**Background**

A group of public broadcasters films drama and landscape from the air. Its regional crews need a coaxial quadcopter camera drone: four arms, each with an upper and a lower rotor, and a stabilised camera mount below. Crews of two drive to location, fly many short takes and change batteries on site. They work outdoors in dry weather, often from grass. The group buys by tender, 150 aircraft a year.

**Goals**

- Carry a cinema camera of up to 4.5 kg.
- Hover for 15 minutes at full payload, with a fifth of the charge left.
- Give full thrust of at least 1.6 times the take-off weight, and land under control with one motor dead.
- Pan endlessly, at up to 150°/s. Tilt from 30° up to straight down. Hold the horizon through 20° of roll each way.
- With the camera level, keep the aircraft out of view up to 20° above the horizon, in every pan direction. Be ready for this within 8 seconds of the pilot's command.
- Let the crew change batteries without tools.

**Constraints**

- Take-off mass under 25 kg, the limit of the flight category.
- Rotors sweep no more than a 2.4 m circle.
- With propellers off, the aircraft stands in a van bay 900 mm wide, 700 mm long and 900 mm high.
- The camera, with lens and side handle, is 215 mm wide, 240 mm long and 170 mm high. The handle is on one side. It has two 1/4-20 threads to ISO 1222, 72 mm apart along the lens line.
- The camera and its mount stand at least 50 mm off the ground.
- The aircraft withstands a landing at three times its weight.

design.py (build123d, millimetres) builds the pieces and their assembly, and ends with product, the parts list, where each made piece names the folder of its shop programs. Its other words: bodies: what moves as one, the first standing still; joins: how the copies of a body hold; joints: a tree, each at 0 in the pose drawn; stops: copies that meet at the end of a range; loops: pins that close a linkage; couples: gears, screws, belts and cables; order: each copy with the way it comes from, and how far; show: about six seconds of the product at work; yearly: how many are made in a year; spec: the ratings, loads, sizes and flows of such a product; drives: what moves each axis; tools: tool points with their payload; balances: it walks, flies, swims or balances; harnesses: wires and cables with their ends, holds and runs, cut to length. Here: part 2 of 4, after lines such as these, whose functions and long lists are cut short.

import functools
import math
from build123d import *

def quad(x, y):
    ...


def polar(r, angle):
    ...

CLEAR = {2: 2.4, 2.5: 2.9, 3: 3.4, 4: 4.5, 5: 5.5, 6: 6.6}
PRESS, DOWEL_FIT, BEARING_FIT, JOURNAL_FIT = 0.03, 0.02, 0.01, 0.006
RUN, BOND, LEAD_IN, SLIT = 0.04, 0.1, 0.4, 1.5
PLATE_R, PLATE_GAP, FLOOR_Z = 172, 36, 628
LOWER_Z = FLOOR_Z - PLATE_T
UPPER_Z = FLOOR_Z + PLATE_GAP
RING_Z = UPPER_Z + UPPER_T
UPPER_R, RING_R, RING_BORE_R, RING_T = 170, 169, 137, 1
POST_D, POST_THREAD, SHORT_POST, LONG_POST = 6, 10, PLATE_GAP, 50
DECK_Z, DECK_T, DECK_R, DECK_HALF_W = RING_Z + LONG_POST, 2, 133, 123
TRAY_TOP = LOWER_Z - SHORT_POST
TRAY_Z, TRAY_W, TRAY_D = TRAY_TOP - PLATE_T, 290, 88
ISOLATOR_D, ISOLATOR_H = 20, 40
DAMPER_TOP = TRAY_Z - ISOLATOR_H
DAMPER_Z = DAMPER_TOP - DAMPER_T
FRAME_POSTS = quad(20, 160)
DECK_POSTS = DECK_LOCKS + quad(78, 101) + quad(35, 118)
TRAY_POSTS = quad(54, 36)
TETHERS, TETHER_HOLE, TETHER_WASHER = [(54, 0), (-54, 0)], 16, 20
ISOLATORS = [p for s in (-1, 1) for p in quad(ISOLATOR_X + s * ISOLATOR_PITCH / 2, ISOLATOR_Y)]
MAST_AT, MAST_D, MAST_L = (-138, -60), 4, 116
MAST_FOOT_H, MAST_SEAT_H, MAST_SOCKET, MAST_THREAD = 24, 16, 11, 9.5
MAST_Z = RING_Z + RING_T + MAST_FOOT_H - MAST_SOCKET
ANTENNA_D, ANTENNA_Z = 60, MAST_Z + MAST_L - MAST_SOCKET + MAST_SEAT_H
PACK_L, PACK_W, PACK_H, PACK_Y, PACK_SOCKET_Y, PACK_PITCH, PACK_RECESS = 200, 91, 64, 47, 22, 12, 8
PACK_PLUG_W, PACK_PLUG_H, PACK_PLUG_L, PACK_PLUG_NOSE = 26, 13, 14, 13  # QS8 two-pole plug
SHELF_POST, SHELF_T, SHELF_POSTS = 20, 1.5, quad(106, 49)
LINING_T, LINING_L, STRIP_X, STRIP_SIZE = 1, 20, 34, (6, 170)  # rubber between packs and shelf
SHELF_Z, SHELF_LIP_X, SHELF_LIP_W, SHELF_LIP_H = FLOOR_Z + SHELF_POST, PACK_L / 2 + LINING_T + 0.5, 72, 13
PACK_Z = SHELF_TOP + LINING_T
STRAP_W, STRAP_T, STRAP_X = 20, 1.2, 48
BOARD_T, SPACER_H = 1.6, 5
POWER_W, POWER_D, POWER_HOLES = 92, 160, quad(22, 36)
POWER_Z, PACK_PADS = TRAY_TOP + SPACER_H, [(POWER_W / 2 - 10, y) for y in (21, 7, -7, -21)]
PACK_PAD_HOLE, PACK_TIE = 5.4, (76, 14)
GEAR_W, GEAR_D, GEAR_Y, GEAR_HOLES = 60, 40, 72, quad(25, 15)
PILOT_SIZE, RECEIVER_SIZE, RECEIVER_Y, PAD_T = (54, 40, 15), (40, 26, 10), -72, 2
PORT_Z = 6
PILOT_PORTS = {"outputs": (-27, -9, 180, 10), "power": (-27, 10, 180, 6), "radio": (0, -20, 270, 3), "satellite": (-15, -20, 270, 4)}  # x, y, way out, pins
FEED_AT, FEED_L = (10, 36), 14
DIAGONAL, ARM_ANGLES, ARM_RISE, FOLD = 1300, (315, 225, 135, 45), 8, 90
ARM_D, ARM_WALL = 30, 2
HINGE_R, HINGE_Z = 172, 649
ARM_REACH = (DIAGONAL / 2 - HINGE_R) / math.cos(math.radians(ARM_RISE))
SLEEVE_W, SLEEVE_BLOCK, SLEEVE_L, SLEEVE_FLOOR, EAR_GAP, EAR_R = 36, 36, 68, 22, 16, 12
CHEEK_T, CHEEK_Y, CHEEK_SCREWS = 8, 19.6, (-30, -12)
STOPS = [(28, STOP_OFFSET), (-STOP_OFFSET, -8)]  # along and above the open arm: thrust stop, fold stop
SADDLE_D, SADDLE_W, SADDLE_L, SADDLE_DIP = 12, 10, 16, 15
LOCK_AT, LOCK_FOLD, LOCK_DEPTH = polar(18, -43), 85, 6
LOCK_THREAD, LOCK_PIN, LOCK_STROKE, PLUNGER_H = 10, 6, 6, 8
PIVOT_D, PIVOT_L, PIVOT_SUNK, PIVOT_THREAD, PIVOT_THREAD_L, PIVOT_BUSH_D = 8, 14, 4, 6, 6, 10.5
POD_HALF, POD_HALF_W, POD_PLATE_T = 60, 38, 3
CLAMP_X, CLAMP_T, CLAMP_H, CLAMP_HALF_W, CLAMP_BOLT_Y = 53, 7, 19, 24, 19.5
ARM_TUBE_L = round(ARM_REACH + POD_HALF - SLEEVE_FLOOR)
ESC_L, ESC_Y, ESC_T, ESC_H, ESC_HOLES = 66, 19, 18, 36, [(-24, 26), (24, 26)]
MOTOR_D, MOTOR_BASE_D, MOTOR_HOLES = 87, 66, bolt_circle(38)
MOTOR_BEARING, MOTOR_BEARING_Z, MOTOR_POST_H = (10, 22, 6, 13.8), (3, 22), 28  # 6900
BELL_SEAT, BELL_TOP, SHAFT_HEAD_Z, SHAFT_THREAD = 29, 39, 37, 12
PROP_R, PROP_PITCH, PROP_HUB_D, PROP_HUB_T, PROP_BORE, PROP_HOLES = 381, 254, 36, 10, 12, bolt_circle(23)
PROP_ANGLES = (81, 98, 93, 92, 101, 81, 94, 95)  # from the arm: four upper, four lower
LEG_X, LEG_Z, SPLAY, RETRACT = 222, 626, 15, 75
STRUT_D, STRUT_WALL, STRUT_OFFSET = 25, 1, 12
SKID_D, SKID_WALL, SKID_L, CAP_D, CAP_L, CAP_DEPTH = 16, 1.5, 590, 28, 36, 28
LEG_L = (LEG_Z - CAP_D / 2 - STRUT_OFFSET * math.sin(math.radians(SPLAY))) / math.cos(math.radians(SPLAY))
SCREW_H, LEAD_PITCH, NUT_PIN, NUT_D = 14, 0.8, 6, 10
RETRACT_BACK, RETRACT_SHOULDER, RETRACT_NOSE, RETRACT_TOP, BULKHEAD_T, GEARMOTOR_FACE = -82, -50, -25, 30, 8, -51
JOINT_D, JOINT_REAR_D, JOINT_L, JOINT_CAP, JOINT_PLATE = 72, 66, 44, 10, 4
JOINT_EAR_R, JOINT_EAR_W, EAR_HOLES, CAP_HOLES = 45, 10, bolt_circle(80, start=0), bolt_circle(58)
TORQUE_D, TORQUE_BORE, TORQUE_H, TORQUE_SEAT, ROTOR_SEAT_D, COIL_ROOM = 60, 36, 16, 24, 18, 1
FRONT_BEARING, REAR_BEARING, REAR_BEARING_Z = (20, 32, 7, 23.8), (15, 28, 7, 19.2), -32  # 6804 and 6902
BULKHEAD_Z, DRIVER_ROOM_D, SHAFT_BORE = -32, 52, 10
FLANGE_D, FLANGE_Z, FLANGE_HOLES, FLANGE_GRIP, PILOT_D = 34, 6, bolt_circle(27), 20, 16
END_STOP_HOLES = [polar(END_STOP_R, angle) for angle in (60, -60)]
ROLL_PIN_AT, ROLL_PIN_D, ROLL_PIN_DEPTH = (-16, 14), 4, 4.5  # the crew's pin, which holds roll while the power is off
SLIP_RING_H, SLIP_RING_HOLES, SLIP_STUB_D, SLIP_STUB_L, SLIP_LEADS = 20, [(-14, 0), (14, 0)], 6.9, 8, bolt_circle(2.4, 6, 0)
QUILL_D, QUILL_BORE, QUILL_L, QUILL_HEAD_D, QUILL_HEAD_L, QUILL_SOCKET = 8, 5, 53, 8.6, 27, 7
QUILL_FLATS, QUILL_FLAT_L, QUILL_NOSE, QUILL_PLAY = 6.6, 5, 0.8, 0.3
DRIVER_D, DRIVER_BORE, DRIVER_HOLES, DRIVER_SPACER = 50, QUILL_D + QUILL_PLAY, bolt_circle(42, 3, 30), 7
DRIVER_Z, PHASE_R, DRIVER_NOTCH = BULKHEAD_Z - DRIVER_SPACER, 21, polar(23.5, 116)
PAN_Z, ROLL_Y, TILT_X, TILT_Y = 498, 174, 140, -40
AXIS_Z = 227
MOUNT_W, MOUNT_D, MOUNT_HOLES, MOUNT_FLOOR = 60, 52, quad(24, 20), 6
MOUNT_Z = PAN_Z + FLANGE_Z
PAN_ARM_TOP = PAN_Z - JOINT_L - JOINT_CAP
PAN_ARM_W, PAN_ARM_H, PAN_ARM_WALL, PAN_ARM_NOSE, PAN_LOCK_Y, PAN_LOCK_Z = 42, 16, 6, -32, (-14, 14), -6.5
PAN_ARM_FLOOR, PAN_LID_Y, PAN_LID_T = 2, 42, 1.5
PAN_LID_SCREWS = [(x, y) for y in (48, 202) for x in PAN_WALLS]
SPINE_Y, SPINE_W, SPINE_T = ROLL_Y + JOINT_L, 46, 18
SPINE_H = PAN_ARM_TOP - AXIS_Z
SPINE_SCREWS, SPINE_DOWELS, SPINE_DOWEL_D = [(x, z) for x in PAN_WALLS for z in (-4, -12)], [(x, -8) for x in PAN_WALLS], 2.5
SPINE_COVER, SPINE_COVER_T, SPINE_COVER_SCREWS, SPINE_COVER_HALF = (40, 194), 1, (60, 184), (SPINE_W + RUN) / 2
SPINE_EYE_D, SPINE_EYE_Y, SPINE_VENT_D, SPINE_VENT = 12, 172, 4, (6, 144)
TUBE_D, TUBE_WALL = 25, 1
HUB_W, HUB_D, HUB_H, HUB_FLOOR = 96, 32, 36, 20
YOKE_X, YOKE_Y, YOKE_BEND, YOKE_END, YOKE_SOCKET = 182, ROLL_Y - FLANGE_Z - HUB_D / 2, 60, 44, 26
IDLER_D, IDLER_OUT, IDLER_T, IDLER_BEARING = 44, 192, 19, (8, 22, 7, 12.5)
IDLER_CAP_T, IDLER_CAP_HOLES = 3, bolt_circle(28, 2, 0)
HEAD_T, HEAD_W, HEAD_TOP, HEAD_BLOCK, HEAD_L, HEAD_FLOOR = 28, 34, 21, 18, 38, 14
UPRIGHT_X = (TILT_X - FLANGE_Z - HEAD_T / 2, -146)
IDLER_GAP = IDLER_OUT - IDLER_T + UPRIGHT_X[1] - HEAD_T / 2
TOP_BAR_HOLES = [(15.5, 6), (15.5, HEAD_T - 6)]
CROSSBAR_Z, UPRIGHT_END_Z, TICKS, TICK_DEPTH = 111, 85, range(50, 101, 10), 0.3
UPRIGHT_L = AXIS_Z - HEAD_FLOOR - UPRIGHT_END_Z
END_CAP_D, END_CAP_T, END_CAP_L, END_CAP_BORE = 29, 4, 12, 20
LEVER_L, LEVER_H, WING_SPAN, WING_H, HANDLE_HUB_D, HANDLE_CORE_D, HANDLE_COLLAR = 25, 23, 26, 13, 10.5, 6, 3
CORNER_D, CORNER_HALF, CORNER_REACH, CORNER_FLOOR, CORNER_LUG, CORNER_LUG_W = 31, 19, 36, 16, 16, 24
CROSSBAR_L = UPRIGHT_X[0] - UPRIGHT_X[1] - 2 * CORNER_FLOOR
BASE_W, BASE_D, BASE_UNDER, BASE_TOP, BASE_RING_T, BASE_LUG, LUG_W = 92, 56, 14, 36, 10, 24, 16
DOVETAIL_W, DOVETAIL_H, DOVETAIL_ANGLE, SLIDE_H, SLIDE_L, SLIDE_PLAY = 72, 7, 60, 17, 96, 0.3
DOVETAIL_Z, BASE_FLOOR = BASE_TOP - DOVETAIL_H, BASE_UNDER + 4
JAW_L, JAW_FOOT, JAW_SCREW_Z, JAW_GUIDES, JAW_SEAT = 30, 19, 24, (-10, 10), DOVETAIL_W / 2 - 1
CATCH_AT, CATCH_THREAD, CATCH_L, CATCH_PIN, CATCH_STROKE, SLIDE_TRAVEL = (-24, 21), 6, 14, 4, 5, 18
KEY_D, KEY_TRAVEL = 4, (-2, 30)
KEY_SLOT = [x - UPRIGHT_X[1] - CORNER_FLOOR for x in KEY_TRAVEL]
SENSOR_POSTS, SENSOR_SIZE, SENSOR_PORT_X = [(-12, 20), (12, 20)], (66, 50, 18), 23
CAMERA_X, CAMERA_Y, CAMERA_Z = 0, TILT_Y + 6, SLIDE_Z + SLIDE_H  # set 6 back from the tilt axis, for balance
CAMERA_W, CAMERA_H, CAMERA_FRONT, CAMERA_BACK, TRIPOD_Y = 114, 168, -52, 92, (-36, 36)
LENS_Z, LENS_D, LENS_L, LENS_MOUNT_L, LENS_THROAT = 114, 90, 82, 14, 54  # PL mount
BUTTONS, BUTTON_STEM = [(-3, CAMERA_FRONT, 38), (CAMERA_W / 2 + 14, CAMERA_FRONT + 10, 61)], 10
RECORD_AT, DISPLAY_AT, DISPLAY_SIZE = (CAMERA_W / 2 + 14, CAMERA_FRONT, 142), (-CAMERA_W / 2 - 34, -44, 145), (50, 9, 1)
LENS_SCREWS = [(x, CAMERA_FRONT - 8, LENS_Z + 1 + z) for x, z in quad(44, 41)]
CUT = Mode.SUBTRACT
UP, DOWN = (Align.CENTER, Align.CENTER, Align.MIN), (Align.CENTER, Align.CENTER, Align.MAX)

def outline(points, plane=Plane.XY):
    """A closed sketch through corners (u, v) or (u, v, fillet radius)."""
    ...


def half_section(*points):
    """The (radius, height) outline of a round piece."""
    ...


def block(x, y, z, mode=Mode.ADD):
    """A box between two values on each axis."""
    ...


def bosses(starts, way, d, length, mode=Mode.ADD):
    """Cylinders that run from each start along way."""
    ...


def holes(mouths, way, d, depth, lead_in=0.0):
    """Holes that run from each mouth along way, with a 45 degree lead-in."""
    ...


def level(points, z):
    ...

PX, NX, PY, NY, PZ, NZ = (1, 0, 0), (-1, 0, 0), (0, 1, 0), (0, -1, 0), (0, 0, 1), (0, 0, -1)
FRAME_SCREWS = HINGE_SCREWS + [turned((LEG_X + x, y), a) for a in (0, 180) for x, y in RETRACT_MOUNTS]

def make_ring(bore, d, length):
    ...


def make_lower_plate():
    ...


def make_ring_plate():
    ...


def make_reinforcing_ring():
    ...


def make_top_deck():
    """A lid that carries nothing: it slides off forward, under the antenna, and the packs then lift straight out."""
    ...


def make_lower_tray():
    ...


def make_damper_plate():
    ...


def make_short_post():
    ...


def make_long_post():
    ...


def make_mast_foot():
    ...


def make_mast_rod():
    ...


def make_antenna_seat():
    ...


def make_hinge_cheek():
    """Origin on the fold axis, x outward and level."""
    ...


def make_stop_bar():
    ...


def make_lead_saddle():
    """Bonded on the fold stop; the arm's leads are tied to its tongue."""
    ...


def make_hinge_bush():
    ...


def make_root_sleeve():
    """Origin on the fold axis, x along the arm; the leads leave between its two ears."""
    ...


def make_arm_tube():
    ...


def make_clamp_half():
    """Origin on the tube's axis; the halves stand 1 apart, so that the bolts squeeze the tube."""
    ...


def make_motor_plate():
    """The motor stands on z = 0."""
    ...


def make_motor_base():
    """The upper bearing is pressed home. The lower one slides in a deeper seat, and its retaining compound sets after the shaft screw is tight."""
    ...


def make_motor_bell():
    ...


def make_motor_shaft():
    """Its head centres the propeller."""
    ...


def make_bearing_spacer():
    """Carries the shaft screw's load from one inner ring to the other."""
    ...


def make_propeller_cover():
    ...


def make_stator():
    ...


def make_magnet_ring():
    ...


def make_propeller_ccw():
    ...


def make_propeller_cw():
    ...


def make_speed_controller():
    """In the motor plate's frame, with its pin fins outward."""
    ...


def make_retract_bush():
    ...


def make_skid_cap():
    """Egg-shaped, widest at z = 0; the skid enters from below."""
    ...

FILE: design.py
def make_torque_stator():
    with BuildPart() as stator:
        add(make_ring(TORQUE_D - 7, TORQUE_D, TORQUE_H))
        with Locations((0, 0, TORQUE_H / 2)):
            with PolarLocations(TORQUE_BORE / 2 + 4.5, 18):
                Box(9, 4, TORQUE_H - 4)
            with PolarLocations(TORQUE_BORE / 2 + 4.5, 18):  # coils
                Box(6, 6, TORQUE_H - 0.5)
    return stator.part


def make_driver_board():
    """In the pan joint the two flats of its bore turn the quill."""
    with BuildPart() as board:
        Cylinder(DRIVER_D / 2, BOARD_T, align=UP)
        with BuildSketch() as bore:
            Circle(DRIVER_BORE / 2)
            Rectangle(DRIVER_D, QUILL_FLATS + QUILL_PLAY, mode=Mode.INTERSECT)
            fillet([v for v in bore.vertices() if abs(v.Y) > 1], 1)
        extrude(amount=BOARD_T, mode=CUT)
        holes([(-x, y, 0) for x, y in DRIVER_HOLES], PZ, 2.2, BOARD_T)
        holes(level([DRIVER_NOTCH], 0), PZ, 5, BOARD_T)  # phase leads
    return board.part


def hollow_cap(thickness):
    """The room for the driver's plugs and the four sunk screws of a cap whose joint face is z = 0."""
    holes([(0, 0, 0)], NZ, DRIVER_ROOM_D - 3, thickness - 2)
    holes(level(CAP_HOLES, 0), NZ, CLEAR[3], thickness)
    holes(level(CAP_HOLES, -thickness), PZ, 6, thickness - 6)


# ================================================================ gimbal links
def make_gimbal_mount():
    """Stands on the pan shaft's flange and houses the slip ring."""
    height = DAMPER_Z - MOUNT_Z
    with BuildPart() as mount:
        with BuildSketch():
            RectangleRounded(MOUNT_W, MOUNT_D, 6)
        extrude(amount=height)
        for s in (-1, 1):
            extrude(outline([(s * (MOUNT_W / 2 - 4), 0), (s * MOUNT_W / 2, 0), (s * MOUNT_W / 2, 7)], Plane.XZ), MOUNT_D, both=True, mode=CUT)
        bosses([(-MOUNT_W / 2, 0, height / 2)], NX, 14, 3)
        with BuildSketch(Plane.XY.offset(MOUNT_FLOOR)):
            RectangleRounded(MOUNT_W - 6, 30, 6.5)
            RectangleRounded(38, MOUNT_D - 5, 6.5)
        extrude(amount=height, mode=CUT)
        holes([(0, 0, 0)], PZ, PILOT_D, MOUNT_FLOOR, LEAD_IN)
        holes(level(FLANGE_HOLES, 0), PZ, CLEAR[3], MOUNT_FLOOR)
        holes(level(SLIP_RING_HOLES, 0), PZ, 3, MOUNT_FLOOR)
        holes(level(MOUNT_HOLES, height), NZ, 4, 11)
    return mount.part


def make_slip_ring_case():
    with BuildPart() as case:
        with BuildSketch():
            SlotOverall(36, 9)
        extrude(amount=3)
        Cylinder(9, SLIP_RING_H, align=UP)
        holes([(0, 0, 0)], PZ, 7, SLIP_RING_H - 4)
        holes([(0, 0, 4)], PZ, 12, SLIP_RING_H - 8)
        holes(level(SLIP_RING_HOLES, 0), PZ, CLEAR[3], 3)
    return case.part


def make_slip_ring_rotor():
    with BuildPart() as rotor:
        bosses([(0, 0, -SLIP_STUB_L)], PZ, SLIP_STUB_D, SLIP_RING_H + 3.9)
        bosses([(0, 0, 4.1)], PZ, 11.9, SLIP_RING_H - 8.2)
    return rotor.part


def make_quill():
    """Turns the slip ring's rotor by two flats that float in the pan driver's bore, and keeps the leads off the standing shaft."""
    r, bore, head, step = QUILL_D / 2, QUILL_BORE / 2, QUILL_HEAD_D / 2, QUILL_L - QUILL_HEAD_L
    with BuildPart() as quill:
        revolve(half_section((bore, 0, LEAD_IN), (r - QUILL_NOSE, 0), (r, QUILL_NOSE), (r, step - 1), (head, step), (head, QUILL_L), (bore, QUILL_L)), Axis.Z)
        holes([(0, 0, QUILL_L)], NZ, SLIP_STUB_D + BOND, QUILL_SOCKET, LEAD_IN)
        for s in (-1, 1):
            block((-r, r), (s * QUILL_FLATS / 2, s * QUILL_D), (0, QUILL_FLAT_L), CUT)
    return quill.part


def make_pan_cap():
    """Two ribs guide the pan arm, which slides fore and aft for balance."""
    outer = PAN_ARM_W / 2 - PAN_ARM_WALL
    with BuildPart() as cap:
        Cylinder(JOINT_REAR_D / 2, JOINT_CAP, align=DOWN)
        hollow_cap(JOINT_CAP)
        for s in (-1, 1):
            block((s * (outer - 8), s * (outer - RUN)), (-21, 21), (-JOINT_CAP - 11, -JOINT_CAP))
            holes([(s * outer, y, PAN_LOCK_Z - JOINT_CAP) for y in PAN_LOCK_Y], (-s, 0, 0), 4, 8)
        holes([(0, 14, 0)], NZ, 12, JOINT_CAP)  # leads
    return cap.part


def make_pan_arm():
    """A channel with its origin on the pan axis; behind the slide a lid closes it."""
    half, first, last = PAN_ARM_W / 2, PAN_LID_SCREWS[0][1], PAN_LID_SCREWS[-1][1]
    with BuildPart() as arm:
        extrude(outline([(PAN_ARM_NOSE, 0), (PAN_ARM_NOSE, -PAN_ARM_H), (SPINE_Y, -PAN_ARM_H), (SPINE_Y, 0)], Plane.YZ), half, both=True)
        block((PAN_ARM_WALL - half, half - PAN_ARM_WALL), (PAN_ARM_NOSE, SPINE_Y), (PAN_ARM_FLOOR - PAN_ARM_H, 0), CUT)
        with BuildSketch():  # thinner walls between the slide and the screws
            with Locations((0, (first + last) / 2)):
                RectangleRounded(PAN_ARM_W - 6, last - first - 6, 7)
        extrude(amount=PAN_ARM_FLOOR - PAN_ARM_H, mode=CUT)
        with BuildSketch(Plane.YZ):
            with Locations(*[(y, PAN_LOCK_Z) for y in PAN_LOCK_Y]):
                SlotOverall(20, CLEAR[4])
        extrude(amount=half, both=True, mode=CUT)
        holes([(x, SPINE_Y, z) for x, z in SPINE_SCREWS], NY, 3, 11)
        holes([(x, SPINE_Y, z) for x, z in SPINE_DOWELS], NY, SPINE_DOWEL_D - DOWEL_FIT, 7)
        holes(level(PAN_LID_SCREWS, 0), NZ, 3, 8)
    return arm.part


def make_pan_lid():
    """Bonded and screwed on the arm's walls, it makes them a box that is stiff in twist."""
    with BuildPart() as lid:
        block((-SPINE_W / 2 + 1, SPINE_W / 2 - 1), (PAN_LID_Y, SPINE_Y - 0.5), (0, PAN_LID_T))
        fillet(lid.edges().filter_by(Axis.Z), 2)
        holes(level(PAN_LID_SCREWS, 0), PZ, CLEAR[3], PAN_LID_T)
    return lid.part


def make_pan_spine():
    """Its foot is the roll joint's cap; y runs up the spine."""
    with BuildPart() as spine:
        with BuildSketch() as plan:
            Circle(JOINT_REAR_D / 2)
            Rectangle(SPINE_W, SPINE_H, align=(Align.CENTER, Align.MIN))
            fillet([v for v in plan.vertices() if 1 < v.Y < JOINT_REAR_D / 2], 12)
        extrude(amount=-SPINE_T)
        hollow_cap(SPINE_T)
        with BuildSketch():  # cable way
            with Locations((0, SPINE_H / 2 + 5)):
                RectangleRounded(26, SPINE_H - 16, 6)
            with Locations((0, sum(SPINE_COVER_SCREWS) / 2)):
                RectangleRounded(SPINE_W - 6, SPINE_COVER_SCREWS[1] - SPINE_COVER_SCREWS[0] - 12, 6)
        extrude(amount=2 - SPINE_T, mode=CUT)
        holes([(x, SPINE_H + z, 0) for x, z in SPINE_SCREWS], NZ, CLEAR[3], SPINE_T)
        holes([(x, SPINE_H + z, 0) for x, z in SPINE_DOWELS], NZ, SPINE_DOWEL_D + DOWEL_FIT, 5)
        holes([(0, SPINE_EYE_Y, 0)], NZ, SPINE_EYE_D, SPINE_T)
        for s in (-1, 1):
            holes([(s * SPINE_W / 2, y, -SPINE_T / 2) for y in SPINE_COVER_SCREWS], (-s, 0, 0), 5, 11)
    return spine.part


def make_spine_cover():
    """Bonded and screwed on the spine's flanks, it closes the cable way to a box."""
    half, t = SPINE_COVER_HALF, SPINE_COVER_T
    side = [(half, t, t), (half, -SPINE_T), (half + t, -SPINE_T), (half + t, 2 * t, 2 * t)]
    with BuildPart() as cover:
        extrude(outline(side + [(-p[0], *p[1:]) for p in side[::-1]], Plane.XZ.offset(-SPINE_COVER[1])), SPINE_COVER[1] - SPINE_COVER[0])
        holes([(-SPINE_W, y, -SPINE_T / 2) for y in SPINE_COVER_SCREWS], PX, CLEAR[5], 2 * SPINE_W)
        holes([(0, SPINE_EYE_Y, t)], PZ, SPINE_EYE_D, t)
        holes([(*SPINE_VENT, t)], PZ, SPINE_VENT_D, t)
    return cover.part


def flange_seat(thickness):
    """Pilot bore and four sunk screws for a joint's flange that lies on z = 0."""
    holes([(0, 0, 0)], PZ, PILOT_D, thickness, LEAD_IN)
    holes(level(FLANGE_HOLES, 0), PZ, CLEAR[3], thickness)
    holes(level(FLANGE_HOLES, thickness), NZ, 6, thickness - FLANGE_GRIP)


def make_roll_hub():
    """Takes both yoke tubes."""
    with BuildPart() as hub:
        block((-HUB_W / 2, HUB_W / 2), (-HUB_H / 2, HUB_H / 2), (0, HUB_D))
        for s in (-1, 1):
            block((s * (HUB_FLOOR + 2), s * HUB_W), (-HUB_H, HUB_H), (0, HUB_D), CUT)
            bosses([(s * HUB_W / 2, 0, HUB_D / 2)], (-s, 0, 0), TUBE_D + 5, HUB_W / 2 - HUB_FLOOR)
            holes([(s * HUB_W / 2, 0, HUB_D / 2)], (-s, 0, 0), TUBE_D + BOND, HUB_W / 2 - HUB_FLOOR, LEAD_IN)
        flange_seat(HUB_D)
        holes(level([ROLL_PIN_AT], HUB_D), NZ, ROLL_PIN_D + 0.1, HUB_D, LEAD_IN)
        holes([(-HUB_FLOOR, 0, HUB_D / 2)], PX, 11, 2 * HUB_FLOOR)
    return hub.part


def make_yoke_tube():
    """From the hub along x, then forward to the tilt axis."""
    with BuildPart() as tube:
        with BuildLine():
            FilletPolyline((HUB_FLOOR, 0), (YOKE_X, 0), (YOKE_X, TILT_Y + YOKE_END - YOKE_Y), radius=YOKE_BEND)
        with BuildSketch(Plane.YZ.offset(HUB_FLOOR)):
            Circle(TUBE_D / 2)
            Circle(TUBE_D / 2 - TUBE_WALL, mode=CUT)
        sweep()
    return tube.part


def yoke_socket(z):
    """The socket for a yoke tube, along y at height z."""
    side = TUBE_D + 5
    block((-side / 2, side / 2), (YOKE_END - 6, YOKE_END + 2), (z - side / 2, z + side / 2))
    bosses([(0, YOKE_END, z)], PY, side - 1, YOKE_SOCKET)
    holes([(0, YOKE_END + YOKE_SOCKET, z)], NY, TUBE_D + BOND, YOKE_SOCKET, LEAD_IN)


def necked_disc(d):
    """A disc with a neck toward the yoke's socket."""
    with BuildSketch() as plan:
        Circle(d / 2)
        Rectangle(TUBE_D + 5, YOKE_END, align=(Align.CENTER, Align.MIN))
        fillet([v for v in plan.vertices() if 1 < v.Y < d / 2], 7)
    return plan.sketch


def make_tilt_cap():
    with BuildPart() as cap:
        extrude(necked_disc(JOINT_REAR_D), -JOINT_CAP - 1)
        yoke_socket(TILT_X + JOINT_L - YOKE_X)
        hollow_cap(JOINT_CAP + 1)
        holes([(0, YOKE_END, -4.5)], NY, 7, YOKE_END - 20)  # leads
    return cap.part


def make_idler_housing():
    """Its outer face is z = 0."""
    _, seat, width, _ = IDLER_BEARING
    with BuildPart() as housing:
        extrude(necked_disc(IDLER_D), IDLER_T)
        yoke_socket(IDLER_OUT - YOKE_X)
        holes([(0, 0, 0)], PZ, seat - 3, IDLER_T)
        holes([(0, 0, 0)], PZ, seat - BEARING_FIT, IDLER_T - 3)
        holes([(0, 0, 0)], PZ, IDLER_D - 10, IDLER_T - 3 - width, LEAD_IN)
        holes(level(IDLER_CAP_HOLES, 0), PZ, 3, IDLER_T - 2.5)
    return housing.part


def make_idler_cap():
    """Shuts the bearing in; its weight offsets the tilt motor about the roll axis."""
    length, r, rim = IDLER_T - 3 - IDLER_BEARING[2] - 0.1, (IDLER_D - 10.2) / 2, IDLER_D / 2
    with BuildPart() as cap:
        revolve(half_section((0, -IDLER_CAP_T), (rim - 4, -IDLER_CAP_T), (rim, -0.5), (rim, 0), (r, 0), (r, length), (0, length)), Axis.Z)
        holes([(0, 0, length)], NZ, 16, 4)
        holes(level(IDLER_CAP_HOLES, length), NZ, CLEAR[3], length + IDLER_CAP_T)
    return cap.part


def make_idler_pin():
    """Its flange lies on the left head at z = 0; the journal points to -z."""
    pilot, r, shoulder = (PILOT_D - RUN) / 2, (IDLER_BEARING[0] + JOURNAL_FIT) / 2, -IDLER_GAP - 3
    end = shoulder - IDLER_BEARING[2] + 0.2
    with BuildPart() as pin:
        revolve(half_section((0, end), (r - LEAD_IN, end), (r, end + 1), (r, shoulder), (5.5, shoulder), (5.5, -5), (FLANGE_D / 2, -5), (FLANGE_D / 2, 0), (pilot, 0),
                             (pilot, 1.6), (pilot - LEAD_IN, 2), (0, 2)), Axis.Z)
        holes([(0, 0, end)], PZ, 4, 12)
        holes(level(FLANGE_HOLES, 0), NZ, 3, 5)
    return pin.part


def make_upright_head():
    """Lies on a flange at z = 0; the upright hangs along -y."""
    with BuildPart() as head:
        extrude(outline([(-HEAD_W / 2, -HEAD_BLOCK), (HEAD_W / 2, -HEAD_BLOCK), (HEAD_W / 2, HEAD_TOP, 2), (-HEAD_W / 2, HEAD_TOP, 2)]), HEAD_T)
        bosses([(0, -HEAD_BLOCK, HEAD_T / 2)], NY, HEAD_T - 0.4, HEAD_L - HEAD_BLOCK)
        holes([(0, -HEAD_L, HEAD_T / 2)], PY, TUBE_D + BOND, HEAD_L - HEAD_FLOOR, LEAD_IN)
        flange_seat(HEAD_T)
        for s in (-1, 1):  # threads for an optional top bar
            holes([(s * HEAD_W / 2, y, z) for y, z in TOP_BAR_HOLES], (-s, 0, 0), 3, 9)
    return head.part


def make_upright():
    with BuildPart() as upright:
        add(make_ring(TUBE_D - 2 * TUBE_WALL, TUBE_D, UPRIGHT_L))
        for z in TICKS:  # balance scale
            block((-TUBE_D / 2, TUBE_D / 2), (-TUBE_D / 2, TICK_DEPTH - TUBE_D / 2), (z - 0.5, z + 0.5), CUT)
    return upright.part


def make_upright_end_cap():
    """Bonded in the upright; it is wider than the corner clamp's bore, so a slack cradle comes to rest on it."""
    r, rim = (TUBE_D - 2 * TUBE_WALL - 2 * BOND) / 2, END_CAP_D / 2
    with BuildPart() as cap:
        revolve(half_section((0, -END_CAP_T), (rim - 1, -END_CAP_T), (rim, 1 - END_CAP_T), (rim, 0), (r, 0), (r, END_CAP_L - LEAD_IN), (r - LEAD_IN, END_CAP_L),
                             (0, END_CAP_L)), Axis.Z)
        holes([(0, 0, END_CAP_L)], NZ, END_CAP_BORE, END_CAP_L + 1)
    return cap.part


def make_crossbar():
    with BuildPart() as bar:
        add(make_ring(TUBE_D - 2 * TUBE_WALL, TUBE_D, CROSSBAR_L))
        with BuildSketch(Plane.YZ):  # the base's key runs here and keeps the camera upright
            with Locations((0, sum(KEY_SLOT) / 2)):
                SlotCenterToCenter(KEY_SLOT[1] - KEY_SLOT[0], KEY_D + 0.1, rotation=90)
        extrude(amount=-TUBE_D, mode=CUT)
    return bar.part


def make_corner_clamp():
    """Slides on an upright along z, for balance; the crossbar is bonded in along x."""
    r = CORNER_D / 2
    with BuildPart() as clamp:
        with BuildSketch(Plane.XY.offset(-CORNER_HALF)) as plan:
            Circle(r)
            Rectangle(CORNER_FLOOR + 2, CORNER_D, align=(Align.MIN, Align.CENTER))
            Rectangle(CORNER_LUG + 5, CORNER_LUG_W, align=(Align.MAX, Align.CENTER))
            fillet([v for v in plan.vertices() if -r < v.X < -1], 5.5)
        extrude(amount=2 * CORNER_HALF)
        bosses([(CORNER_FLOOR, 0, 0)], PX, CORNER_D - 2, CORNER_REACH - CORNER_FLOOR)
        with BuildSketch(Plane.YZ.offset(CORNER_FLOOR)):  # collar
            RectangleRounded(CORNER_D, 2 * CORNER_HALF - 2, 14)
        extrude(amount=9)
        for z in ((-CORNER_HALF, -12), (12, CORNER_HALF)):
            block((-CORNER_LUG - 5, -r - 1), (-r, r), z, CUT)
        holes([(0, 0, CORNER_HALF)], NZ, TUBE_D, 2 * CORNER_HALF, LEAD_IN)
        holes([(CORNER_REACH, 0, 0)], NX, TUBE_D + BOND, CORNER_REACH - CORNER_FLOOR, LEAD_IN)
        block((-CORNER_LUG - 5, 0), (-SLIT / 2, SLIT / 2), (-CORNER_HALF, CORNER_HALF), CUT)
        holes([(-CORNER_LUG, 0, 0)], PY, 4, r)
        holes([(-CORNER_LUG, 0, 0)], NY, CLEAR[4], r)
    return clamp.part


def dovetail(width, z, plane):
    """A 60 degree dovetail that is widest at its foot z."""
    top = width / 2 - DOVETAIL_H / math.tan(math.radians(DOVETAIL_ANGLE))
    return outline([(-width / 2, z), (width / 2, z), (top, z + DOVETAIL_H), (-top, z + DOVETAIL_H)], plane)


def make_camera_base():
    """Origin on the crossbar's axis; a key holds it upright there, and two slit rings clamp it."""
    r, half = TUBE_D / 2 + 4, BASE_W / 2
    ring = [(r, BASE_UNDER), (r, -9, 8), (LUG_W / 2, -r, 4.5), (LUG_W / 2, -BASE_LUG - 6, 2)]
    with BuildPart() as base:
        block((-half, half), (-BASE_D / 2, BASE_D / 2), (BASE_UNDER, BASE_TOP))
        for x in (-half, half - BASE_RING_T):
            extrude(outline(ring + [(-p[0], *p[1:]) for p in ring[::-1]], Plane.YZ.offset(x)), BASE_RING_T)
        extrude(dovetail(DOVETAIL_W, DOVETAIL_Z, Plane.XZ), BASE_D, both=True, mode=CUT)
        with BuildSketch(Plane.XY.offset(BASE_FLOOR)):
            with Locations((-6, -5)):
                RectangleRounded(50, 39, 6)
        extrude(amount=BASE_TOP, mode=CUT)
        with BuildSketch(Plane.XY.offset(JAW_FOOT)):  # the jaw's notch
            with Locations((JAW_SEAT + 10, 0)):
                RectangleRounded(20, JAW_L + 10, 5.5)
        extrude(amount=BASE_TOP, mode=CUT)
        block((0, half), (-JAW_L / 2 - 5, JAW_L / 2 + 5), (DOVETAIL_Z, BASE_TOP), CUT)
        holes([(-half, 0, 0)], PX, TUBE_D, BASE_W)
        block((-half, half), (-SLIT / 2, SLIT / 2), (-BASE_LUG - 6, 0), CUT)
        lugs = [(s * (half - BASE_RING_T / 2), 0, -BASE_LUG) for s in (-1, 1)]
        holes(lugs, PY, 4, LUG_W / 2)
        holes(lugs, NY, CLEAR[4], LUG_W / 2)
        holes([(JAW_SEAT, 0, JAW_SCREW_Z)], NX, 5, 14)
        holes([(JAW_SEAT, y, JAW_SCREW_Z) for y in JAW_GUIDES], NX, KEY_D - DOWEL_FIT, 11)
        holes([(0, 0, BASE_UNDER)], PZ, KEY_D - DOWEL_FIT, BASE_TOP)
        holes([(*CATCH_AT, BASE_UNDER)], PZ, CATCH_THREAD, BASE_TOP)
        holes(level(SENSOR_POSTS, BASE_UNDER), PZ, CLEAR[3], BASE_TOP)
        holes(level(SENSOR_POSTS, BASE_FLOOR), PZ, 6.5, BASE_TOP)
    return base.part


def make_clamp_jaw():
    """In the base's frame; it slides on two dowels and bears on the slide plate's right flank."""
    with BuildPart() as jaw:
        block((JAW_SEAT - 5, BASE_W / 2), (-JAW_L / 2, JAW_L / 2), (DOVETAIL_Z, BASE_TOP))
        block((DOVETAIL_W / 2, BASE_W / 2), (-JAW_L / 2, JAW_L / 2), (JAW_FOOT + 0.3, DOVETAIL_Z))
        extrude(dovetail(DOVETAIL_W, DOVETAIL_Z, Plane.XZ), JAW_L, both=True, mode=CUT)
        holes([(BASE_W / 2, 0, JAW_SCREW_Z)], NX, CLEAR[5], BASE_W / 2)
        holes([(BASE_W / 2, y, JAW_SCREW_Z) for y in JAW_GUIDES], NX, KEY_D + 0.1, BASE_W / 2)
    return jaw.part


def make_slide_plate():
    """The catch's pin stands in a groove with closed ends, so the plate can't leave the base until the catch is pulled."""
    neck, deck = DOVETAIL_W / 2 - 5, SLIDE_H - 4
    with BuildPart() as plate:
        extrude(dovetail(DOVETAIL_W - SLIDE_PLAY, 0, Plane.XZ), SLIDE_L / 2, both=True)
        block((-neck, neck), (-SLIDE_L / 2, SLIDE_L / 2), (DOVETAIL_H, deck))
        block((-22, 22), (-SLIDE_L / 2, SLIDE_L / 2), (deck, SLIDE_H))
        block((0.7 - DOVETAIL_W / 2, DOVETAIL_W / 2 - 0.7), (-SLIDE_L, SLIDE_L), (0, SLIDE_H), Mode.INTERSECT)
        with BuildSketch():
            RectangleRounded(36, SLIDE_L - 8, 7)
        extrude(amount=deck, mode=CUT)
        with BuildSketch():  # the groove, and a pocket on the other side
            with Locations((CATCH_AT[0] + SLIDE_PLAY / 2, CATCH_AT[1] + TILT_Y - CAMERA_Y)):
                SlotOverall(2 * SLIDE_TRAVEL + CATCH_PIN, CATCH_PIN + 2, rotation=90)
            with Locations((neck / 2 - 1.5, 0)):
                RectangleRounded(neck - 3, SLIDE_L - 8, 7)
        extrude(amount=deck - 3, mode=CUT)
        holes([(x, -SLIDE_L / 2, DOVETAIL_H) for x in (-17, 0, 17)], PY, 6, 2.5)
        holes([(CAMERA_X + SLIDE_PLAY / 2, y, 0) for y in TRIPOD_Y], PZ, CLEAR[6], SLIDE_H)  # 1/4-20 tripod screws, ISO 1222
    return plate.part


# ================================================================ boards
def make_board(width, depth, screws):
    with BuildPart() as board:
        with BuildSketch():
            RectangleRounded(width, depth, 3)
        extrude(amount=BOARD_T)
        holes(level(screws, 0), PZ, 3.2, BOARD_T)
    return board.part


def make_power_board():
    with BuildPart() as board:
        add(make_board(POWER_W, POWER_D, POWER_HOLES))
        holes(level(PACK_PADS, 0), PZ, PACK_PAD_HOLE, BOARD_T)  # plated, for the packs' leads
    return board.part


def make_gear_board():
    return make_board(GEAR_W, GEAR_D, GEAR_HOLES)


# ================================================================ bought units
def make_case(size, radius=3):
    with BuildPart() as case:
        with BuildSketch():
            RectangleRounded(size[0], size[1], radius)
        extrude(amount=size[2])
    return case.part


def gh_socket(mouth, out, pins):
    """The recess for a JST GH plug, 1.25 pitch, with its row level."""
    with Locations(Plane(mouth, x_dir=PZ, z_dir=out)):
        Box(4.6, 1.25 * pins + 1.7, 3.4, align=DOWN, mode=CUT)


def make_flight_controller():
    with BuildPart() as case:
        add(make_case(PILOT_SIZE))
        for x, y, angle, pins in PILOT_PORTS.values():
            gh_socket((x, y, PORT_Z), (*polar(1, angle), 0), pins)
    return case.part


def make_receiver():
    with BuildPart() as case:
        add(make_case(RECEIVER_SIZE))
        gh_socket((0, RECEIVER_SIZE[1] / 2, PORT_Z), PY, 3)
    return case.part


def make_gimbal_controller():
    width, depth, height = SENSOR_SIZE
    with BuildPart() as case:
        add(make_case(SENSOR_SIZE))
        for x in (-20, 0, 20):  # accessory ports
            block((x - 6, x + 6), (-depth / 2, 3 - depth / 2), (5, 11), CUT)
        block((SENSOR_PORT_X - 5.1, SENSOR_PORT_X + 5.1), (depth / 2 - 4.7, depth / 2), (PORT_Z - 2.5, PORT_Z + 2.5), CUT)  # JST PH 4
        holes(level(SENSOR_POSTS, 0), PZ, CLEAR[3], height)
        holes(level(SENSOR_POSTS, 0), PZ, 6.5, height - 4)
    return case.part


def plug_nose():
    """The keyed outline of the battery plug, on the mouth of a pack's socket."""
    w, h = PACK_PLUG_W / 2 - 1, PACK_PLUG_H / 2 - 1
    corners = [(-w, -h), (w - 3, -h), (w, 3 - h), (w, h - 3), (w - 3, h), (-w, h)]
    return outline([(PACK_SOCKET_Y + y, z) for y, z in corners], Plane.YZ.offset(PACK_L / 2 - PACK_RECESS))


def make_battery():
    with BuildPart() as pack:
        Box(PACK_L, PACK_W, PACK_H)
        fillet(pack.edges(), 5)
        block((PACK_L / 2 - PACK_RECESS, PACK_L / 2), (PACK_SOCKET_Y - 17, PACK_SOCKET_Y + 17), (-20, 20), CUT)
        extrude(plug_nose(), -PACK_PLUG_NOSE, mode=CUT)
    return pack.part


def make_battery_plug():
    """In its pack's frame; one keyed housing holds both poles."""
    with BuildPart() as plug:
        with BuildSketch(Plane.YZ.offset(PACK_L / 2 - PACK_RECESS)):
            with Locations((PACK_SOCKET_Y, 0)):
                RectangleRounded(PACK_PLUG_W, PACK_PLUG_H, 2)
        extrude(amount=PACK_PLUG_L)
        extrude(plug_nose(), 0.5 - PACK_PLUG_NOSE)
    return plug.part


def make_lip_lining():
    """Stuck on the shelf and up its lip, so that the packs touch no metal."""
    x, t, high = SHELF_LIP_X, LINING_T, SHELF_LIP_H - SHELF_T
    with BuildPart() as lining:
        extrude(outline([(x - LINING_L, 0), (x, 0, SHELF_T), (x, high), (x - t, high), (x - t, t), (x - LINING_L, t)], Plane.XZ), SHELF_LIP_W / 2, both=True)
    return lining.part


def make_strap():
    height = PACK_H + LINING_T + SHELF_T
    with BuildPart() as strap:
        with BuildSketch(Plane.YZ):
            with Locations((0, height / 2)):
                RectangleRounded(PACK_W + 2 * STRAP_T, height + 2 * STRAP_T, 2 + STRAP_T)
                RectangleRounded(PACK_W, height, 2, mode=CUT)
        extrude(amount=STRAP_W / 2, both=True)
    return strap.part


def make_antenna():
    r = ANTENNA_D / 2
    with BuildPart() as puck:
        revolve(half_section((0, 0), (r, 0, 2), (r, 8, 4), (r - 12, 12, 10), (0, 12)), Axis.Z)
        extrude(outline([(-8, 4 - r), (0, -r - 9, 1.5), (8, 4 - r)], Plane.XY.offset(2)), 5)  # points forward
    return puck.part


def make_isolator():
    r, h = ISOLATOR_D / 2, ISOLATOR_H
    half = [(0, 0), (r - 1, 0), (r - 1, 3), (r - 4, 5, 1.5), (r + 1, 12, 5)]
    with BuildPart() as isolator:
        revolve(half_section(*half, (r - 4, h / 2, 3), *[(p[0], h - p[1], *p[2:]) for p in half[::-1]]), Axis.Z)
        holes([(0, 0, 0)], PZ, 4, 9)
        holes([(0, 0, h)], NZ, 4, 9)
    return isolator.part


def make_feed_plug():
    """One half of an XT60 pair, lying along y."""
    with BuildPart() as plug:
        extrude(outline([(-8, 0), (8, 0), (8, -8.2), (-5.5, -8.2), (-8, -5.7)], Plane.XZ), FEED_L / 2, both=True)
    return plug.part

def make_plunger_body(d, length, pin, stroke):
    """An index plunger's threaded body, seated on z = 0 and pointing to -z."""
    with BuildPart() as body:
        with BuildSketch():
            RegularPolygon(d / 2 + 1, 6, major_radius=False)
        extrude(amount=4)
        bosses([(0, 0, -length)], PZ, d, length + PLUNGER_H)
        holes([(0, 0, -length)], PZ, pin + RUN, length + stroke)
        holes([(0, 0, 0)], PZ, pin / 2 + 0.1, PLUNGER_H)
    return body.part


def make_plunger_pin(d, length, pin, stroke):
    """Its captive pin with the knob; the spring inside pushes it home."""
    r, stem, knob, tip = pin / 2, pin / 4, 1.5 * pin, -length - stroke
    with BuildPart() as plunger:
        revolve(half_section((0, tip), (r - LEAD_IN, tip), (r, tip + LEAD_IN), (r, 0), (stem, 0), (stem, PLUNGER_H), (d / 2, PLUNGER_H), (d / 2, PLUNGER_H + 4),
                             (knob, PLUNGER_H + 7, 1), (knob, PLUNGER_H + 11, 2), (0, PLUNGER_H + 11)), Axis.Z)
    return plunger.part


def make_handle(height, blade):
    """A hub on its stud's serrated core, with a blade of this outline."""
    with BuildPart() as handle:
        bosses([(0, 0, HANDLE_COLLAR)], PZ, HANDLE_HUB_D, height - HANDLE_COLLAR)
        extrude(outline(blade, Plane.XZ), 2, both=True)
        holes([(0, 0, 0)], PZ, HANDLE_CORE_D, height)
    return handle.part


def make_clamp_lever():
    """Its blade stands ahead of the crossbar and the controller, so it turns all round."""
    return make_handle(LEVER_H, [(0, LEVER_H - 5), (LEVER_L, LEVER_H - 4, 1.5), (LEVER_L, LEVER_H, 1.5), (0, LEVER_H)])


def make_wing_knob():
    """Once tight, it is lifted on its serrations and set upright, so that it passes the yoke."""
    return make_handle(WING_H, [(x, (WING_H + 5) / 2 + z, 3) for x, z in quad(WING_SPAN / 2, (WING_H - 5) / 2)])


def flanged_stem(starts, way, d, mode=Mode.ADD):
    """The foot by which a lens or a button is held in the camera, or its recess."""
    bosses(starts, way, d, 3, mode)
    bosses([Vector(p) + Vector(way) * 3 for p in starts], way, d + 5, 2, mode)


def make_camera_body():
    half, front = CAMERA_W / 2, CAMERA_FRONT
    with BuildPart() as body:
        block((-half, half), (front, CAMERA_BACK), (0, CAMERA_H))
        fillet(body.edges().filter_by(Axis.Y), 4)
        extrude(outline([(half - 1, 33), (half + 27, 33, 4), (half + 27, 128, 6), (half + 8, 150), (half - 1, 164)], Plane.XZ.offset(-CAMERA_BACK + 14)), 120)  # media bay
        with BuildSketch(Plane.XZ.offset(-front)):  # lens mount plate
            with Locations((0, LENS_Z + 1)):
                RectangleRounded(102, 98, 9)
        extrude(amount=5)
        bosses([(0, front, LENS_Z + 3)], NY, 108, LENS_MOUNT_L)
        bosses(LENS_SCREWS, PY, 9, 8)
        holes(LENS_SCREWS, PY, 4, 9)
        bosses([RECORD_AT], PY, 24, 10)
        bosses([(x - 3, front, 40) for x in (-34, 34)], NY, 10, 3)
        holes([(half + 18, front + 10, z) for z in (86, 99)], PY, 7, 6)
        for x in (-21, -15, 9, 15):  # air intake
            block((x - 1.5, x + 1.5), (front, front + 4), (14, 60), CUT)
        for y in range(0, 70, 10):  # fan outlet
            block((-30, 30), (y, y + 5), (CAMERA_H - 3, CAMERA_H), CUT)
        holes([(0, y, 0) for y in TRIPOD_Y], PZ, 6.35, 8)
        flanged_stem([(0, front - LENS_MOUNT_L, LENS_Z)], PY, LENS_THROAT + RUN, CUT)
        flanged_stem(BUTTONS + [RECORD_AT], PY, BUTTON_STEM + RUN, CUT)
        add(make_side_handle())
    return body.part


def make_side_handle():
    inner, outer = -CAMERA_W / 2, -CAMERA_W / 2 - 72
    with BuildPart() as handle:
        extrude(outline([(inner, -40), (inner, 60), (inner - 30, 60, 8), (outer, 10, 14), (outer, -58, 10), (outer + 38, -58, 8), (outer + 42, -44),
                         (inner - 8, -50, 3), (inner - 6, -40)]), 136)
        block((outer, inner - 4), (-46, 12), (136, 156))
        block((outer + 12, inner - 8), (-46, -44), (140, 150), CUT)  # display
        for z in range(22, 130, 19):  # finger grooves
            block((outer - 1, outer + 40), (-59, -55), (z, z + 3), CUT)
        for z in range(30, 100, 15):  # keys
            block((inner - 19, inner - 11), (-52, -44), (z, z + 8))
    return handle.part


def make_lens():
    r = LENS_D / 2
    with BuildPart() as lens:
        revolve(half_section((0, 0), (r - 7, 0), (r - 7, 10), (r - 2, 12), (r - 2, 30), (r - 4, 31), (r - 4, 36), (r - 1, 37), (r - 1, 62), (r - 3, 63), (r - 3, 68),
                             (r, 70), (r, LENS_L), (r - 3, LENS_L), (r - 6, LENS_L - 10), (0, LENS_L - 10)), Axis.Z)
        flanged_stem([(0, 0, 0)], NZ, LENS_THROAT)
    return lens.part


def make_front_element():
    with BuildPart() as glass:
        with BuildSketch(Plane.XZ):
            with BuildLine():
                Polyline((0, 9), (0, 0), (LENS_D / 2 - 6.5, 0), (LENS_D / 2 - 6.5, 1))
                TangentArc((0, 9), (LENS_D / 2 - 6.5, 1), tangent=(1, 0))
            make_face()
        revolve(axis=Axis.Z)
    return glass.part


def make_button(d, height):
    with BuildPart() as button:
        Cylinder(d / 2, height, align=UP)
        fillet(button.edges().sort_by(Axis.Z)[-1], 1.5)
        flanged_stem([(0, 0, 0)], NZ, BUTTON_STEM)
    return button.part


# ================================================================ standard parts
CAP_HEAD = {2: (3.8, 1.5), 3: (5.5, 2.5), 4: (7, 3), 5: (8.5, 4)}  # head, key
BUTTON_HEAD = {3: (5.7, 1.65, 2), 4: (7.6, 2.2, 2.5), 6: (10.5, 3.3, 4), 6.35: (11, 3.4, 4)}  # head, height, key


def make_screw(d, length, head, key):
    """head: its outline from the shank up to the top face."""
    top = head[-1][1]
    with BuildPart() as screw:
        revolve(half_section((0, -length), (0.38 * d, -length), (d / 2, 0.12 * d - length), *head, (0, top)), Axis.Z)
        with BuildSketch(Plane.XY.offset(top)):
            RegularPolygon(key / 2, 6, major_radius=False)
        extrude(amount=-0.55 * key, mode=CUT)
    return screw.part


@functools.cache
def cap_screw(d, length):
    head, key = CAP_HEAD[d]
    return make_screw(d, length, [(d / 2, 0), (head / 2, 0), (head / 2, 0.9 * d), (0.45 * head, d)], key)


@functools.cache
def button_screw(d, length):
    head, height, key = BUTTON_HEAD[d]
    return make_screw(d, length, [(d / 2, 0), (head / 2, 0), (head / 2, 0.15 * height), (0.45 * head, 0.4 * height), (0.23 * head, height)], key)


def countersunk_screw(d, length):
    return make_screw(d, length, [(d / 2, -0.62 * d), (1.12 * d, 0)], 2)


def set_screw(d, length):
    return make_screw(d, length, [(d / 2, 0)], d / 2)


def shoulder_screw():
    """Origin at the end of the shoulder."""
    r = (PIVOT_D - DOWEL_FIT) / 2
    return make_screw(PIVOT_THREAD, PIVOT_THREAD_L, [(PIVOT_THREAD / 2, 0), (r, 0), (r, PIVOT_L), (6.5, PIVOT_L), (6.5, PIVOT_L + 4), (6, PIVOT_L + 4.5)], 4)


def thumb_screw(d, length, head, collar, height):
    """Knurled, on a collar of twice its thread, as in DIN 464."""
    return make_screw(d, length, [(d / 2, 0), (d, 0), (d, collar), (head / 2, collar), (head / 2, height)], d - 1)


def handle_stud(length, height):
    return make_screw(4, length, [(2, 0), (4, 0), (4, HANDLE_COLLAR), (HANDLE_CORE_D / 2, HANDLE_COLLAR), (HANDLE_CORE_D / 2, height)], 3)


def make_nut(d, flats, height, collar=0.0):
    with BuildPart() as nut:
        with BuildSketch():
            RegularPolygon(flats / 2, 6, major_radius=False)
        extrude(amount=height)
        if collar:
            with Locations((0, 0, height)):
                Cone(0.47 * flats, 0.4 * flats, collar, align=UP)
        holes([(0, 0, 0)], PZ, d, height + collar)
    return nut.part


def bearing_rings(bore, outside, width, inner):
    return make_ring(bore, inner, width), make_ring(inner + 0.5, outside, width)


def push_in_bush(hole, flange, bore):
    """Its flange lies on z = 0; without a bore it is a plug."""
    r = hole / 2 + 0.05
    with BuildPart() as bush:
        revolve(half_section((bore / 2, 0), (r - 1.5, 0), (r - 1.5, -6), (r - 0.5, -6), (r, -5), (r, 0), (flange / 2, 0), (flange / 2, 1.5, 1), (bore / 2, 1.5)), Axis.Z)
    return bush.part


def make_dowel(d, length):
    with BuildPart() as pin:
        Cylinder(d / 2, length, align=UP)
        chamfer(pin.edges().filter_by(GeomType.CIRCLE), d / 10)
    return pin.part


# ================================================================ frames
def along(points, way):
    """Places whose z runs along way."""
    return [Plane(p, z_dir=way).location for p in points]


def driven(points, way):
    """Places of screws that are driven along way."""
    return along(points, -Vector(way))


def heights(*values):
    return [Pos(0, 0, z) for z in values]


def copies(piece, frames, places=(Location(),)):
    return [frame * place * piece for frame in frames for place in places]


def both_sides(points, y, way):
    """Places at -y and +y for each (x, z), with z pointing outward (1) or inward (-1)."""
    return [place for s in (-1, 1) for place in along([(x, s * y, z) for x, z in points], (0, s * way, 0))]


FLIP = Rot(180, 0, 0)
HINGES = [Rot(0, 0, a) * Pos(HINGE_R, 0, HINGE_Z) for a in ARM_ANGLES]
ARMS = [f * Rot(0, -ARM_RISE, 0) for f in HINGES]
SADDLES = [f * Pos(STOPS[1][0], 0, STOPS[1][1]) * Rot(0, -SADDLE_DIP, 0) for f in ARMS]
PODS = [f * Pos(ARM_REACH, 0, 0) for f in ARMS]
POD_SIDES = PODS + [f * FLIP for f in PODS]
MOTORS = [f * Pos(0, 0, CLAMP_H + POD_PLATE_T) for f in POD_SIDES]
ROTORS = [f * Rot(0, 0, a) for f, a in zip(MOTORS, PROP_ANGLES)]
RETRACTS = [Rot(0, 0, a) * Pos(LEG_X, 0, LEG_Z) for a in (0, 180)]
GEARMOTORS = [f * Pos(GEARMOTOR_FACE, 0, SCREW_H) * Rot(0, 90, 0) for f in RETRACTS]
LEGS = [f * Rot(0, -SPLAY, 0) for f in RETRACTS]
STRUTS = [f * Pos(-STRUT_OFFSET, 0, 0) for f in LEGS]
TEES = [f * Pos(0, 0, -LEG_L) for f in STRUTS]
CAP_Y = SKID_L / 2 + CAP_L / 2 - CAP_DEPTH
PACKS = [Pos(0, 0, PACK_Z + PACK_H / 2) * Rot(a, 0, 0) * Pos(0, -PACK_Y, 0) for a in (0, 180)]
PAN = Pos(0, 0, PAN_Z)
ROLL = Plane((0, ROLL_Y, AXIS_Z), PX, NY).location
TILT = Plane((TILT_X, TILT_Y, AXIS_Z), PZ, NX).location
JOINTS = [PAN, ROLL, TILT]
PLATES = [PAN, ROLL, TILT * Rot(0, 0, 90)]
STOP_HOLES = [f * Pos(*p) for f in PLATES for p in END_STOP_HOLES]
CAPS = [f * Pos(0, 0, -JOINT_L) for f in JOINTS]
DRIVERS = [f * Pos(0, 0, DRIVER_Z) * Rot(0, 180, 0) for f in JOINTS]
HUB = ROLL * Pos(0, 0, FLANGE_Z)
IDLER = Plane((-IDLER_OUT, TILT_Y, AXIS_Z), NZ, PX).location
HEADS = [Plane((x + s * HEAD_T / 2, TILT_Y, AXIS_Z), (0, -s, 0), (-s, 0, 0)).location for x, s in zip(UPRIGHT_X, (1, -1))]
CORNERS = [Pos(x, TILT_Y, CROSSBAR_Z) * Rot(0, a, 0) for x, a in zip(UPRIGHT_X, (180, 0))]
BASE = Pos(0, TILT_Y, CROSSBAR_Z)
CAMERA = Pos(CAMERA_X, CAMERA_Y, CAMERA_Z)
PAN_LOCKS = [Plane((s * PAN_ARM_W / 2, y, PAN_ARM_TOP + PAN_LOCK_Z), PY, (s, 0, 0)).location for s in (-1, 1) for y in PAN_LOCK_Y]
WINGS = [Plane((f * Pos(-CORNER_LUG, -CORNER_LUG_W / 2, 0)).position, NZ, NY).location for f in CORNERS]
LEVERS = [BASE * Plane((s * (BASE_W - BASE_RING_T) / 2, -LUG_W / 2, -BASE_LUG), NZ, NY).location for s in (-1, 1)]
JAW = BASE * Pos(-SLIDE_PLAY, 0, 0)
JAW_SCREW = JAW * Plane((BASE_W / 2, 0, JAW_SCREW_Z), NY, PX).location
CATCH = BASE * Pos(*CATCH_AT, BASE_UNDER) * FLIP
LOCKS = [f * Plane((LOCK_AT[0], CHEEK_Y + CHEEK_T, LOCK_AT[1]), PX, PY).location for f in ARMS]
LOCK_SIZE, CATCH_SIZE = (LOCK_THREAD, CHEEK_T, LOCK_PIN, LOCK_STROKE), (CATCH_THREAD, CATCH_L, CATCH_PIN, CATCH_STROKE)

if __name__ == "__main__":
    motor_inner, motor_outer = bearing_rings(*MOTOR_BEARING)
    front_inner, front_outer = bearing_rings(*FRONT_BEARING)
    rear_inner, rear_outer = bearing_rings(*REAR_BEARING)
    idler_inner, idler_outer = bearing_rings(*IDLER_BEARING)
    locknut, skid_cap, feed_plug, retract_bush = make_nut(3, 5.5, 2.4, 1.6), make_skid_cap(), make_feed_plug(), make_retract_bush()
    short_post, long_post, spacer = make_short_post(), make_long_post(), make_ring(3.2, 6, SPACER_H)
    pod_face, prop_top, idler_z = CLAMP_H + POD_PLATE_T, BELL_TOP + PROP_HUB_T, IDLER_T - 3 - IDLER_BEARING[2]
    lens_y = CAMERA_FRONT - LENS_MOUNT_L
    assembly = Compound(children=[
        Pos(0, 0, LOWER_Z) * make_lower_plate(),  # Lower plate-1
        Pos(0, 0, UPPER_Z) * make_ring_plate(),  # Ring plate-1
        Pos(0, 0, RING_Z) * make_reinforcing_ring(),  # Reinforcing ring-1
        Pos(0, 0, DECK_Z) * make_top_deck(),  # Top deck-1
        Pos(0, 0, TRAY_Z) * make_lower_tray(),  # Lower tray-1
        Pos(0, 0, DAMPER_Z) * make_damper_plate(),  # Damper plate-1
        *copies(short_post, along(level(FRAME_POSTS, FLOOR_Z) + level(TRAY_POSTS, TRAY_TOP), PZ)),  # Short post
        *copies(short_post, [BASE], along(level(SENSOR_POSTS, BASE_UNDER), NZ)),  # Short post
        *copies(long_post, along(level(DECK_POSTS, RING_Z) + level(TETHERS, TRAY_Z - LONG_POST), PZ)),  # Long post
        *copies(button_screw(3, 10), driven(level(FRAME_POSTS, LOWER_Z) + level(TRAY_POSTS, TRAY_Z) + level(DECK_POSTS, UPPER_Z), PZ)),  # Post screw
        *copies(button_screw(3, 10), driven(level(TRAY_POSTS, FLOOR_Z) + level(TETHERS, TRAY_TOP), NZ)),  # Post screw
        *copies(button_screw(3, 10), [BASE], driven(level(SENSOR_POSTS, BASE_FLOOR), NZ) + driven(level(SENSOR_POSTS, BASE_UNDER - SHORT_POST - 4), PZ)),  # Post screw
        *copies(button_screw(3, 10), driven(level(FRAME_POSTS, RING_Z + RING_T), NZ)),  # Ring screw
        *copies(button_screw(4, 10), driven(level(FRAME_SCREWS, LOWER_Z), PZ)),  # Lower frame screw
        *copies(button_screw(4, 10), driven(level(FRAME_SCREWS, RING_Z + RING_T), NZ)),  # Upper frame screw
        *copies(make_isolator(), along(level(ISOLATORS, DAMPER_TOP), PZ)),  # Isolator
        *copies(button_screw(4, 10), driven(level(ISOLATORS, TRAY_TOP), NZ) + driven(level(ISOLATORS, DAMPER_Z), PZ)),  # Isolator screw
        *copies(make_ring(3.2, TETHER_WASHER, 1), along(level(TETHERS, TRAY_Z - LONG_POST), NZ)),  # Tether washer
        *copies(button_screw(3, 6), driven(level(TETHERS, TRAY_Z - LONG_POST - 1), PZ)),  # Tether screw
        Pos(*MAST_AT, RING_Z + RING_T) * make_mast_foot(),  # Mast foot-1
        Pos(*MAST_AT, UPPER_Z) * FLIP * button_screw(4, 10),  # Mast screw-1
        Pos(*MAST_AT, MAST_Z) * make_mast_rod(),  # Mast rod-1
        Pos(*MAST_AT, ANTENNA_Z - MAST_SEAT_H) * make_antenna_seat(),  # Antenna seat-1
        Pos(*MAST_AT, ANTENNA_Z) * make_antenna(),  # Satellite antenna-1

        *copies(make_hinge_cheek(), HINGES, [Pos(0, s * (CHEEK_Y + CHEEK_T / 2), 0) for s in (-1, 1)]),  # Hinge cheek
        *copies(make_hinge_bush(), HINGES, both_sides([(0, 0)], CHEEK_Y, 1)),  # Hinge bush
        *copies(make_stop_bar(), ARMS, along([(x, 0, z) for x, z in STOPS], PY)),  # Stop bar
        *copies(make_lead_saddle(), SADDLES),  # Lead saddle
        *copies(make_plunger_body(*LOCK_SIZE), LOCKS),  # Lock body
        *copies(make_plunger_pin(*LOCK_SIZE), LOCKS),  # Lock knob
        *copies(make_root_sleeve(), ARMS),  # Root sleeve
        *copies(shoulder_screw(), ARMS, both_sides([(0, 0)], SLEEVE_W / 2 - PIVOT_SUNK, 1)),  # Pivot screw
        *copies(make_arm_tube(), ARMS, along([(SLEEVE_FLOOR, 0, 0)], PX)),  # Arm tube
        *copies(push_in_bush(ARM_D - 2 * ARM_WALL, ARM_D, 22), ARMS, along([(SLEEVE_FLOOR + ARM_TUBE_L, 0, 0)], PX)),  # Arm grommet
        *copies(make_clamp_half(), POD_SIDES, [Pos(s * CLAMP_X, 0, 0) for s in (-1, 1)]),  # Clamp half
        *copies(cap_screw(3, 50), PODS, driven(level(quad(CLAMP_X, CLAMP_BOLT_Y), pod_face), NZ)),  # Clamp bolt
        *copies(locknut, PODS, along(level(quad(CLAMP_X, CLAMP_BOLT_Y), -pod_face), NZ)),  # Clamp nut
        *copies(make_motor_plate(), MOTORS),  # Motor plate
        *copies(make_speed_controller(), MOTORS),  # Speed controller
        *copies(countersunk_screw(3, 8), MOTORS, driven(level(ESC_HOLES, 0), NZ)),  # Controller screw
        *copies(make_motor_base(), MOTORS),  # Motor base
        *copies(cap_screw(3, 8), MOTORS, driven(level(MOTOR_HOLES, -POD_PLATE_T), PZ)),  # Motor screw
        *copies(make_stator(), MOTORS),  # Stator
        *copies(motor_outer, MOTORS, heights(*MOTOR_BEARING_Z)),  # Motor bearing outer
        *copies(motor_inner, ROTORS, heights(*MOTOR_BEARING_Z)),  # Motor bearing inner
        *copies(make_bearing_spacer(), ROTORS, heights(MOTOR_BEARING_Z[0] + MOTOR_BEARING[2])),  # Bearing spacer
        *copies(make_ring(10.1, 14, BELL_SEAT - MOTOR_POST_H), ROTORS, heights(MOTOR_POST_H)),  # Motor shim
        *copies(make_motor_bell(), ROTORS),  # Motor bell
        *copies(make_magnet_ring(), ROTORS),  # Magnet ring
        *copies(make_motor_shaft(), ROTORS),  # Motor shaft
        *copies(make_ring(6.4, 12, 1.6), ROTORS, heights(MOTOR_BEARING_Z[0] - 1.6)),  # Shaft washer
        *copies(button_screw(6, 10), ROTORS, driven([(0, 0, MOTOR_BEARING_Z[0] - 1.6)], PZ)),  # Shaft screw
        *copies(make_propeller_ccw(), ROTORS[:4], heights(BELL_TOP + PROP_HUB_T / 2)),  # Upper propeller
        *copies(make_propeller_cw(), ROTORS[4:], [Pos(0, 0, BELL_TOP + PROP_HUB_T / 2) * FLIP]),  # Lower propeller
        *copies(make_propeller_cover(), ROTORS, heights(prop_top)),  # Propeller cover
